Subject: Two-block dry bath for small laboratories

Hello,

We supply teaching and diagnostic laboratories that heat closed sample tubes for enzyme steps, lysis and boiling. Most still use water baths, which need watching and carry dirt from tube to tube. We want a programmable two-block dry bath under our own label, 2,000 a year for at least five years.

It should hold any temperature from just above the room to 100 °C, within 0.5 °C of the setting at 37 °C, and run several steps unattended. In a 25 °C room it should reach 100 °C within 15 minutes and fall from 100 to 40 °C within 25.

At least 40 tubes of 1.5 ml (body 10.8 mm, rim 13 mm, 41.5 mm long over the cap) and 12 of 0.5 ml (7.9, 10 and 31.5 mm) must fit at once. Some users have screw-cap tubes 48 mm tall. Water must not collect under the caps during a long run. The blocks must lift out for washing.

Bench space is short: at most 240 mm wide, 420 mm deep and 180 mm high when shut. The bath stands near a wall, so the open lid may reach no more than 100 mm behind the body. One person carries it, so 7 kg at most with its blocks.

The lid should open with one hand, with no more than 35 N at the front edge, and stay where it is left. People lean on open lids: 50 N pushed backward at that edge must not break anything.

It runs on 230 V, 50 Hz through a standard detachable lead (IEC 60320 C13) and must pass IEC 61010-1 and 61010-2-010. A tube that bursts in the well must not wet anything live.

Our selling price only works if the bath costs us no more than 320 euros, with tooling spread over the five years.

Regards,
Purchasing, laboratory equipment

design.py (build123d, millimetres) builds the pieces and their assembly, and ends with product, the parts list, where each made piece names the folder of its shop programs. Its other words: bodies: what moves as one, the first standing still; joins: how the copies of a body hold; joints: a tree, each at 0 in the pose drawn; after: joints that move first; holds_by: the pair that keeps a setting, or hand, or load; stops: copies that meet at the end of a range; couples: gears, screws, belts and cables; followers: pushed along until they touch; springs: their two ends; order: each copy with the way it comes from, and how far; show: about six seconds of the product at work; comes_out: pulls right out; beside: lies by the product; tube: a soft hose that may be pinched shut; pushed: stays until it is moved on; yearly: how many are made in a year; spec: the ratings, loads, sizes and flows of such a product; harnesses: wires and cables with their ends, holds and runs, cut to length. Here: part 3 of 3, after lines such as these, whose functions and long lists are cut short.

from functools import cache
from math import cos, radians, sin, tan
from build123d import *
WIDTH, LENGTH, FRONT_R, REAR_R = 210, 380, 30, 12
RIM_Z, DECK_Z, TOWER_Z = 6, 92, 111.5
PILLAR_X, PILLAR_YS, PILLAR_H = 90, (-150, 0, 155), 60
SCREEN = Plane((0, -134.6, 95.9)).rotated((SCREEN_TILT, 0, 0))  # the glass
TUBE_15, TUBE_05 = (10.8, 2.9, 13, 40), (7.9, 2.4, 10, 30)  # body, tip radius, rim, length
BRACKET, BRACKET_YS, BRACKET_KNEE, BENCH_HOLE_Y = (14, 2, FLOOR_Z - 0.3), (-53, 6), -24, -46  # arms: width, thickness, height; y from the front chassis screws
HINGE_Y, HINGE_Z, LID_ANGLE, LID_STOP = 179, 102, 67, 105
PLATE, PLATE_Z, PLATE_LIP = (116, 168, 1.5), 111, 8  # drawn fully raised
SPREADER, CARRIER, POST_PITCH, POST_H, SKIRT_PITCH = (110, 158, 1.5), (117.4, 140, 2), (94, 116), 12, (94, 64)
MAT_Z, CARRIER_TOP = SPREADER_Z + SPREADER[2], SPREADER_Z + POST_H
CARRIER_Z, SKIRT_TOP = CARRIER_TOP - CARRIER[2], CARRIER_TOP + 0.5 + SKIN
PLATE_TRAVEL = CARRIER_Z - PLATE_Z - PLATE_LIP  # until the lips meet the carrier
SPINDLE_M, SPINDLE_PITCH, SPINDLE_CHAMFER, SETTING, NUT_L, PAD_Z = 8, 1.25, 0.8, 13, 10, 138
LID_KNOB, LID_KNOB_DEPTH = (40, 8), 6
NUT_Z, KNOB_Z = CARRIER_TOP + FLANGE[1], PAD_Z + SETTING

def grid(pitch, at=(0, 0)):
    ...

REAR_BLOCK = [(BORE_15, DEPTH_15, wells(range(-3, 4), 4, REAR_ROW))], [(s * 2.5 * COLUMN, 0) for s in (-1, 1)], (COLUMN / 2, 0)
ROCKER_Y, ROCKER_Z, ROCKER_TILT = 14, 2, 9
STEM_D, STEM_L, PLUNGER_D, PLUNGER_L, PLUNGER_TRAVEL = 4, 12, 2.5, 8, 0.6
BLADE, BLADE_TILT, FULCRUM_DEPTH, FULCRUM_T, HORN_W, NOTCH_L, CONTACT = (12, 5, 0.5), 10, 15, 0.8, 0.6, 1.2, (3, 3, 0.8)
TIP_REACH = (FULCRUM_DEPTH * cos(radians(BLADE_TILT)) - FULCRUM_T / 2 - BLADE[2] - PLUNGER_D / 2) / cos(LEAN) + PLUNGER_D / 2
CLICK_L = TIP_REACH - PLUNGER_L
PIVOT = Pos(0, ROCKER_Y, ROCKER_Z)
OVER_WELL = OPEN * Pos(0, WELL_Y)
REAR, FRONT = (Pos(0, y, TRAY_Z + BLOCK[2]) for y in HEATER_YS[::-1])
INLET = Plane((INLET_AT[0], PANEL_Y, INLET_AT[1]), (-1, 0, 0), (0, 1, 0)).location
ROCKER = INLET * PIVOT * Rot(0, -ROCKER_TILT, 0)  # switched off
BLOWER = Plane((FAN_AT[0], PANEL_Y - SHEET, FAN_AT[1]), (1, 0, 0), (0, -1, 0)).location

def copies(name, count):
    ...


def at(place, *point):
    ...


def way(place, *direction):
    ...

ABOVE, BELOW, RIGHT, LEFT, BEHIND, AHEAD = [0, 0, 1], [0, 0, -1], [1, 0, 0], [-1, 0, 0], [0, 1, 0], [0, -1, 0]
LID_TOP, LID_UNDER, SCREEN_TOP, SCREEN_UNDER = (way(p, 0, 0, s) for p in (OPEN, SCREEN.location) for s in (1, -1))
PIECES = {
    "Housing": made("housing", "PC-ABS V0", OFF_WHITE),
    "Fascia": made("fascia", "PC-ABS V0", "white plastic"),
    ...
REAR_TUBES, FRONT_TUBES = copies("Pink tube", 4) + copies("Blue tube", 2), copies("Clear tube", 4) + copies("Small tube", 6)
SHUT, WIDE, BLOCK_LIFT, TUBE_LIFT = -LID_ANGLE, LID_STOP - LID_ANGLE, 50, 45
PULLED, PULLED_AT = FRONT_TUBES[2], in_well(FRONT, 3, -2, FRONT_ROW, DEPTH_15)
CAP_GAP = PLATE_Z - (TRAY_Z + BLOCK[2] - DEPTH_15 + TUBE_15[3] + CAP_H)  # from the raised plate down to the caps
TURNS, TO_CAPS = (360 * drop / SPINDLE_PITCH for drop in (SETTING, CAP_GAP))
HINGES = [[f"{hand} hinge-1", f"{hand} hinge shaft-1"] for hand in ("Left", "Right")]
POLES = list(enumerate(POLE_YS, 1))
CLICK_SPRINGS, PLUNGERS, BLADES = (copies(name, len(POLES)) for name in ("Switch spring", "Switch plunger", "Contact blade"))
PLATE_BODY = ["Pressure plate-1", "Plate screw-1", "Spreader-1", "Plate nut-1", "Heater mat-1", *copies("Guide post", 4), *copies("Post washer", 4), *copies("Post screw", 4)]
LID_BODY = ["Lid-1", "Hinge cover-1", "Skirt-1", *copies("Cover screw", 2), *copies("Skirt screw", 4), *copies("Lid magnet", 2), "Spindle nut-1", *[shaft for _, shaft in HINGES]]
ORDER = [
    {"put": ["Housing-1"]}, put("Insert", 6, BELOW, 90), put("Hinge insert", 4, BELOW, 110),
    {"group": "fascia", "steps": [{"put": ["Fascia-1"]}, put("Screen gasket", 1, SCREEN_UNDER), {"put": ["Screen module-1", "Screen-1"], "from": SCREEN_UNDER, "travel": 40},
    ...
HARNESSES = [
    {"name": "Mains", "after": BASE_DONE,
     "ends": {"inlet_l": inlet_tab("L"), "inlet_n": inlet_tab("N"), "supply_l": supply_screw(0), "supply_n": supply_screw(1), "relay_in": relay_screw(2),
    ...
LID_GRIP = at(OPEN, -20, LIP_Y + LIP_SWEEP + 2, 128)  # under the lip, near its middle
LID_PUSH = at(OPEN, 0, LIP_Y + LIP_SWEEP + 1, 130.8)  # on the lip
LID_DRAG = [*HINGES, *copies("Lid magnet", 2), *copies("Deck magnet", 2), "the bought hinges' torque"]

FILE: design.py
ACTS = [
    {"act": "key press", "joint": "switch", "from": 0, "to": 2 * ROCKER_TILT, "grip": "Rocker-1", "at": at(INLET, 7, ROCKER_Y, 6), "hold": "Housing-1",
     "by": [*CLICK_SPRINGS, *map(list, zip(PLUNGERS, BLADES))], "curve": [[0, 3.6], [7.3, 2.8], [ROCKER_TILT, 0], [10.7, -0.7], [2 * ROCKER_TILT, -1.5]], "source": "worked"},
    {"act": "lid open", "joint": "lid", "from": SHUT, "to": WIDE, "grip": "Lid-1", "at": LID_GRIP, "hold": "Housing-1", "by": LID_DRAG,
     "curve": [[SHUT, 27], [SHUT + 1, 18], [SHUT + 5, 12.5], [-20, 10], [20, 6.5], [WIDE, 5]], "source": "worked"},
    {"act": "block lift", "joint": "rear block", "from": 0, "to": BLOCK_LIFT, "grip": "Rear block-1", "at": at(REAR, *REAR_BLOCK[2], 0), "hold": "Housing-1",
     "by": ["its weight, on the lifter screwed into it"], "curve": [[0, 6], [BLOCK_LIFT, 6]], "source": "worked"},
    {"act": "tube from hole", "joint": "tube", "from": 0, "to": TUBE_LIFT, "grip": PULLED, "at": at(PULLED_AT, 0, 0, TUBE_15[3]), "hold": "Front block-1",
     "by": [[PULLED, "Front block-1"]], "curve": [[0, 0.05], [2, 0.02], [TUBE_LIFT, 0.01]], "source": "worked"},
    {"act": "lid close", "joint": "lid", "from": WIDE, "to": SHUT, "grip": "Lid-1", "at": LID_PUSH, "hold": "Housing-1", "by": LID_DRAG,
     "curve": [[WIDE, 9], [20, 7.5], [-20, 4], [SHUT + 5, 1], [SHUT + 1, -4], [SHUT, -13]], "source": "worked"},
    {"act": "set the plate", "joint": "knob", "from": 0, "to": TURNS, "grip": "Lid knob-1", "at": at(OVER_WELL, LID_KNOB[0] / 2, 0, KNOB_Z + 4), "hold": "Housing-1",
     "by": [["Spindle-1", "Spindle nut-1"], *copies("Spring", 4)], "curve": [[0, 10], [TO_CAPS, 10], [TO_CAPS + 30, 35], [TURNS, 65]], "source": "worked"},
    {"act": "screen tap", "mate": "fingertip", "grip": "Screen-1", "at": at(SCREEN.location, 0, 0, 0), "hold": "Housing-1", "by": ["the touch panel"],
     "curve": [[0, 0], [0.1, 1.5]], "source": "usual for such a panel"},
    {"act": "lift", "mate": "bench", "grip": "Housing-1", "at": [WIDTH / 2, 0, RIM_Z], "by": ["its weight"], "curve": [[0, 59], [100, 59]], "source": "worked"},
]

product = {
    "name": "Two-block programmable dry bath with heated lid",
    "yearly": 2000,
    "pieces": PIECES,
    "bodies": {"body": ["Housing-1"], "lid": LID_BODY, "knob": ["Spindle-1", "Spindle clip-1", "Lid knob-1"], "carrier": ["Carrier-1", *copies("Spring", 4)],
               "plate": PLATE_BODY, "rocker": ["Rocker-1", *CLICK_SPRINGS], "rotor": ["Fan rotor-1"],
               **{f"plunger {k}": [f"Switch plunger-{k}"] for k, _ in POLES}, **{f"blade {k}": [f"Contact blade-{k}"] for k, _ in POLES},
               "rear block": ["Rear block-1", *REAR_TUBES], "front block": ["Front block-1", *FRONT_TUBES[:2], *FRONT_TUBES[3:]], "tube": [PULLED]},
    "joins": [*[[c, "Housing-1", "press"] for c in copies("Insert", 6) + copies("Hinge insert", 4)], ["Spindle nut-1", "Lid-1", "press"],  # knurled and set hot
              *[[shaft, "Lid-1", "press"] for _, shaft in HINGES],
              # Posts, studs and nuts are self-clinching: the sheet flows into a groove, and the shank needs no interference
              *[[c, "Spreader-1", "press"] for c in copies("Guide post", 4) + ["Plate nut-1"]],
              *[[c, "Chassis-1", "press"] for c in copies("Earth stud", 2) + copies("Board post", 4) + copies("Relay nut", 2) + copies("Foot nut", 4)],
              *[[c, "Skirt-1", "glue"] for c in copies("Lid magnet", 2)], *[[c, "Housing-1", "glue"] for c in copies("Deck magnet", 2)],
              ["Spindle-1", "Lid knob-1", "glue"], ["Lifter-1", "Lifter knob-1", "glue"],  # these threads are locked with adhesive
              *[[c, "Chassis-1", "glue"] for c in [*copies("Floor mount", 6), *copies("Fin lagging", 2), "Floor lagging-1"]], *[[c, "Housing-1", "glue"] for c in copies("Deck mount", 3)],
              *[[c, "Collar-1", "glue"] for c in copies("Lagging", 3)], ["Heater mat-1", "Spreader-1", "glue"], ["Well gasket-1", "Tray-1", "glue"],
              ["Screen gasket-1", "Fascia-1", "glue"], ["Mains inlet-1", "Chassis-1", "snap"],
              *[[c, "Rear block-1", "rests"] for c in REAR_TUBES], *[[c, "Front block-1", "rests"] for c in FRONT_TUBES[:2] + FRONT_TUBES[3:]]],
    "joints": [
        {"name": "lid", "type": "hinge", "on": "body", "moves": "lid", "at": [0, HINGE_Y, HINGE_Z], "axis": LEFT, "range": [SHUT, WIDE],
         "holds_by": HINGES[1]},  # both hinges hold it
        {"name": "carrier", "type": "slide", "on": "lid", "moves": "carrier", "at": at(OVER_WELL, 0, 0, CARRIER_Z), "axis": LID_UNDER, "range": [0, SETTING]},
        {"name": "knob", "type": "hinge", "on": "carrier", "moves": "knob", "at": at(OVER_WELL, 0, 0, CARRIER_TOP), "axis": LID_UNDER, "range": [0, TURNS]},
        {"name": "plate", "type": "slide", "on": "carrier", "moves": "plate", "at": at(OVER_WELL, 0, 0, PLATE_Z), "axis": LID_TOP, "range": [0, PLATE_TRAVEL]},
        {"name": "switch", "type": "hinge", "on": "body", "moves": "rocker", "at": at(INLET, 0, ROCKER_Y, ROCKER_Z), "axis": way(INLET, 0, 1, 0), "range": [0, 2 * ROCKER_TILT],
         "holds_by": [PLUNGERS[0], BLADES[0]]},
        *[{"name": f"plunger {k}", "type": "slide", "on": "rocker", "moves": f"plunger {k}", "at": at(ROCKER, 0, y, -TIP_REACH), "axis": way(ROCKER, 0, 0, 1),
           "range": [0, PLUNGER_TRAVEL]} for k, y in POLES],
        *[{"name": f"blade {k}", "type": "hinge", "on": "body", "moves": f"blade {k}", "at": at(INLET * PIVOT, 0, y, -FULCRUM_DEPTH), "axis": way(INLET, 0, -1, 0),
           "range": [0, 2 * BLADE_TILT]} for k, y in POLES],
        {"name": "fan", "type": "hinge", "on": "body", "moves": "rotor", "at": at(BLOWER, 0, 0, 0), "axis": BEHIND},
        # Blocks and tubes only stand loose, by their weight; any tube lifts out as this one does
        *[{"name": name, "type": "slide", "on": "body", "moves": name, "at": at(place, 0, 0, 0), "axis": ABOVE, "range": [0, BLOCK_LIFT],
           "comes_out": True, "holds_by": "hand", "after": {"lid": WIDE}} for name, place in (("rear block", REAR), ("front block", FRONT))],
        {"name": "tube", "type": "slide", "on": "front block", "moves": "tube", "at": at(PULLED_AT, 0, 0, 0), "axis": ABOVE, "range": [0, TUBE_LIFT],
         "comes_out": True, "holds_by": "hand", "after": {"lid": WIDE}}],
    "stops": [{"joint": "lid", "at": SHUT, "between": ["Skirt-1", "Housing-1"]}, {"joint": "lid", "at": WIDE, "between": ["Lid-1", "Housing-1"]},
              {"joint": "carrier", "at": 0, "between": ["Spindle-1", "Spindle nut-1"]}, {"joint": "carrier", "at": SETTING, "between": ["Lid knob-1", "Lid-1"]},
              {"joint": "plate", "at": 0, "between": ["Post washer-1", "Carrier-1"]}, {"joint": "plate", "at": PLATE_TRAVEL, "between": ["Pressure plate-1", "Carrier-1"]},
              *[{"joint": "switch", "at": angle, "between": ["Rocker-1", "Mains inlet-1"]} for angle in (0, 2 * ROCKER_TILT)],
              *[{"joint": f"blade {k}", "at": angle, "between": [f"Contact blade-{k}", "Mains inlet-1"]} for k, _ in POLES for angle in (0, 2 * BLADE_TILT)],
              *[{"joint": name.lower(), "at": 0, "between": [f"{name}-1", "Tray-1"]} for name in ("Rear block", "Front block")]],
    "couples": [{"follows": "carrier", "drive": "knob", "ratio": SPINDLE_PITCH / 360, "between": ["Spindle nut-1", "Spindle-1"]}],
    "followers": [*[{"joint": f"blade {k}", "between": [f"Contact blade-{k}", "Rocker-1"], "pushed": True} for k, _ in POLES],
                  *[{"joint": f"plunger {k}", "between": [f"Switch plunger-{k}", f"Contact blade-{k}"], "toward": -1} for k, _ in POLES]],
    "springs": [*[{"copy": c, "from": ["plate", at(OVER_WELL, *p, MAT_Z)], "to": ["carrier", at(OVER_WELL, *p, CARRIER_Z)]} for c, p in zip(copies("Spring", 4), grid(POST_PITCH))],
                *[{"copy": f"Switch spring-{k}", "from": [f"plunger {k}", at(ROCKER, 0, y, -CLICK_L)], "to": ["rocker", at(ROCKER, 0, y, 0)]} for k, y in POLES]],
    "beside": ["Lifter knob-1", "Lifter-1"],
    "order": ORDER,
    "harnesses": HARNESSES,
    "spec": {"size": [LENGTH / 2 - PILLAR_YS[0] - BRACKET_YS[0], WIDTH, None], "grams": 6000, "volts": 230, "watts": 350, "hot": {"Heater-1": 135, "Heater-2": 135, "Heater mat-1": 110}, "range_c": [25, 100],
             "mates": [["Rear block-1", "tube 1.5 hole"], ["Front block-1", "tube 1.5 hole"], ["Front block-1", "tube 0.5 hole"]],
             "wetted": REAR_TUBES + FRONT_TUBES, "meets": ["water", "ethanol"], "loads": [{"joint": "lid", "newtons": 50}], "acts": ACTS},
    "show": [{"move": {"lid": WIDE}, "seconds": 0.6}, {"move": {"tube": TUBE_LIFT}, "seconds": 0.5}, {"move": {"tube": 0}, "seconds": 0.5}, {"move": {"lid": SHUT}, "seconds": 1.2},
             {"move": {"knob": TO_CAPS}, "seconds": 0.8}, {"move": {"knob": TURNS, "plate": SETTING - CAP_GAP}, "seconds": 0.3},
             {"move": {"switch": 2 * ROCKER_TILT}, "seconds": 0.2}, {"light": True, "seconds": 0.5}, {"move": {"fan": 1440}, "seconds": 0.6, "steady": True},
             {"move": {"knob": 0, "plate": 0}, "seconds": 0.7}, {"move": {"lid": 0}, "seconds": 1}],
}
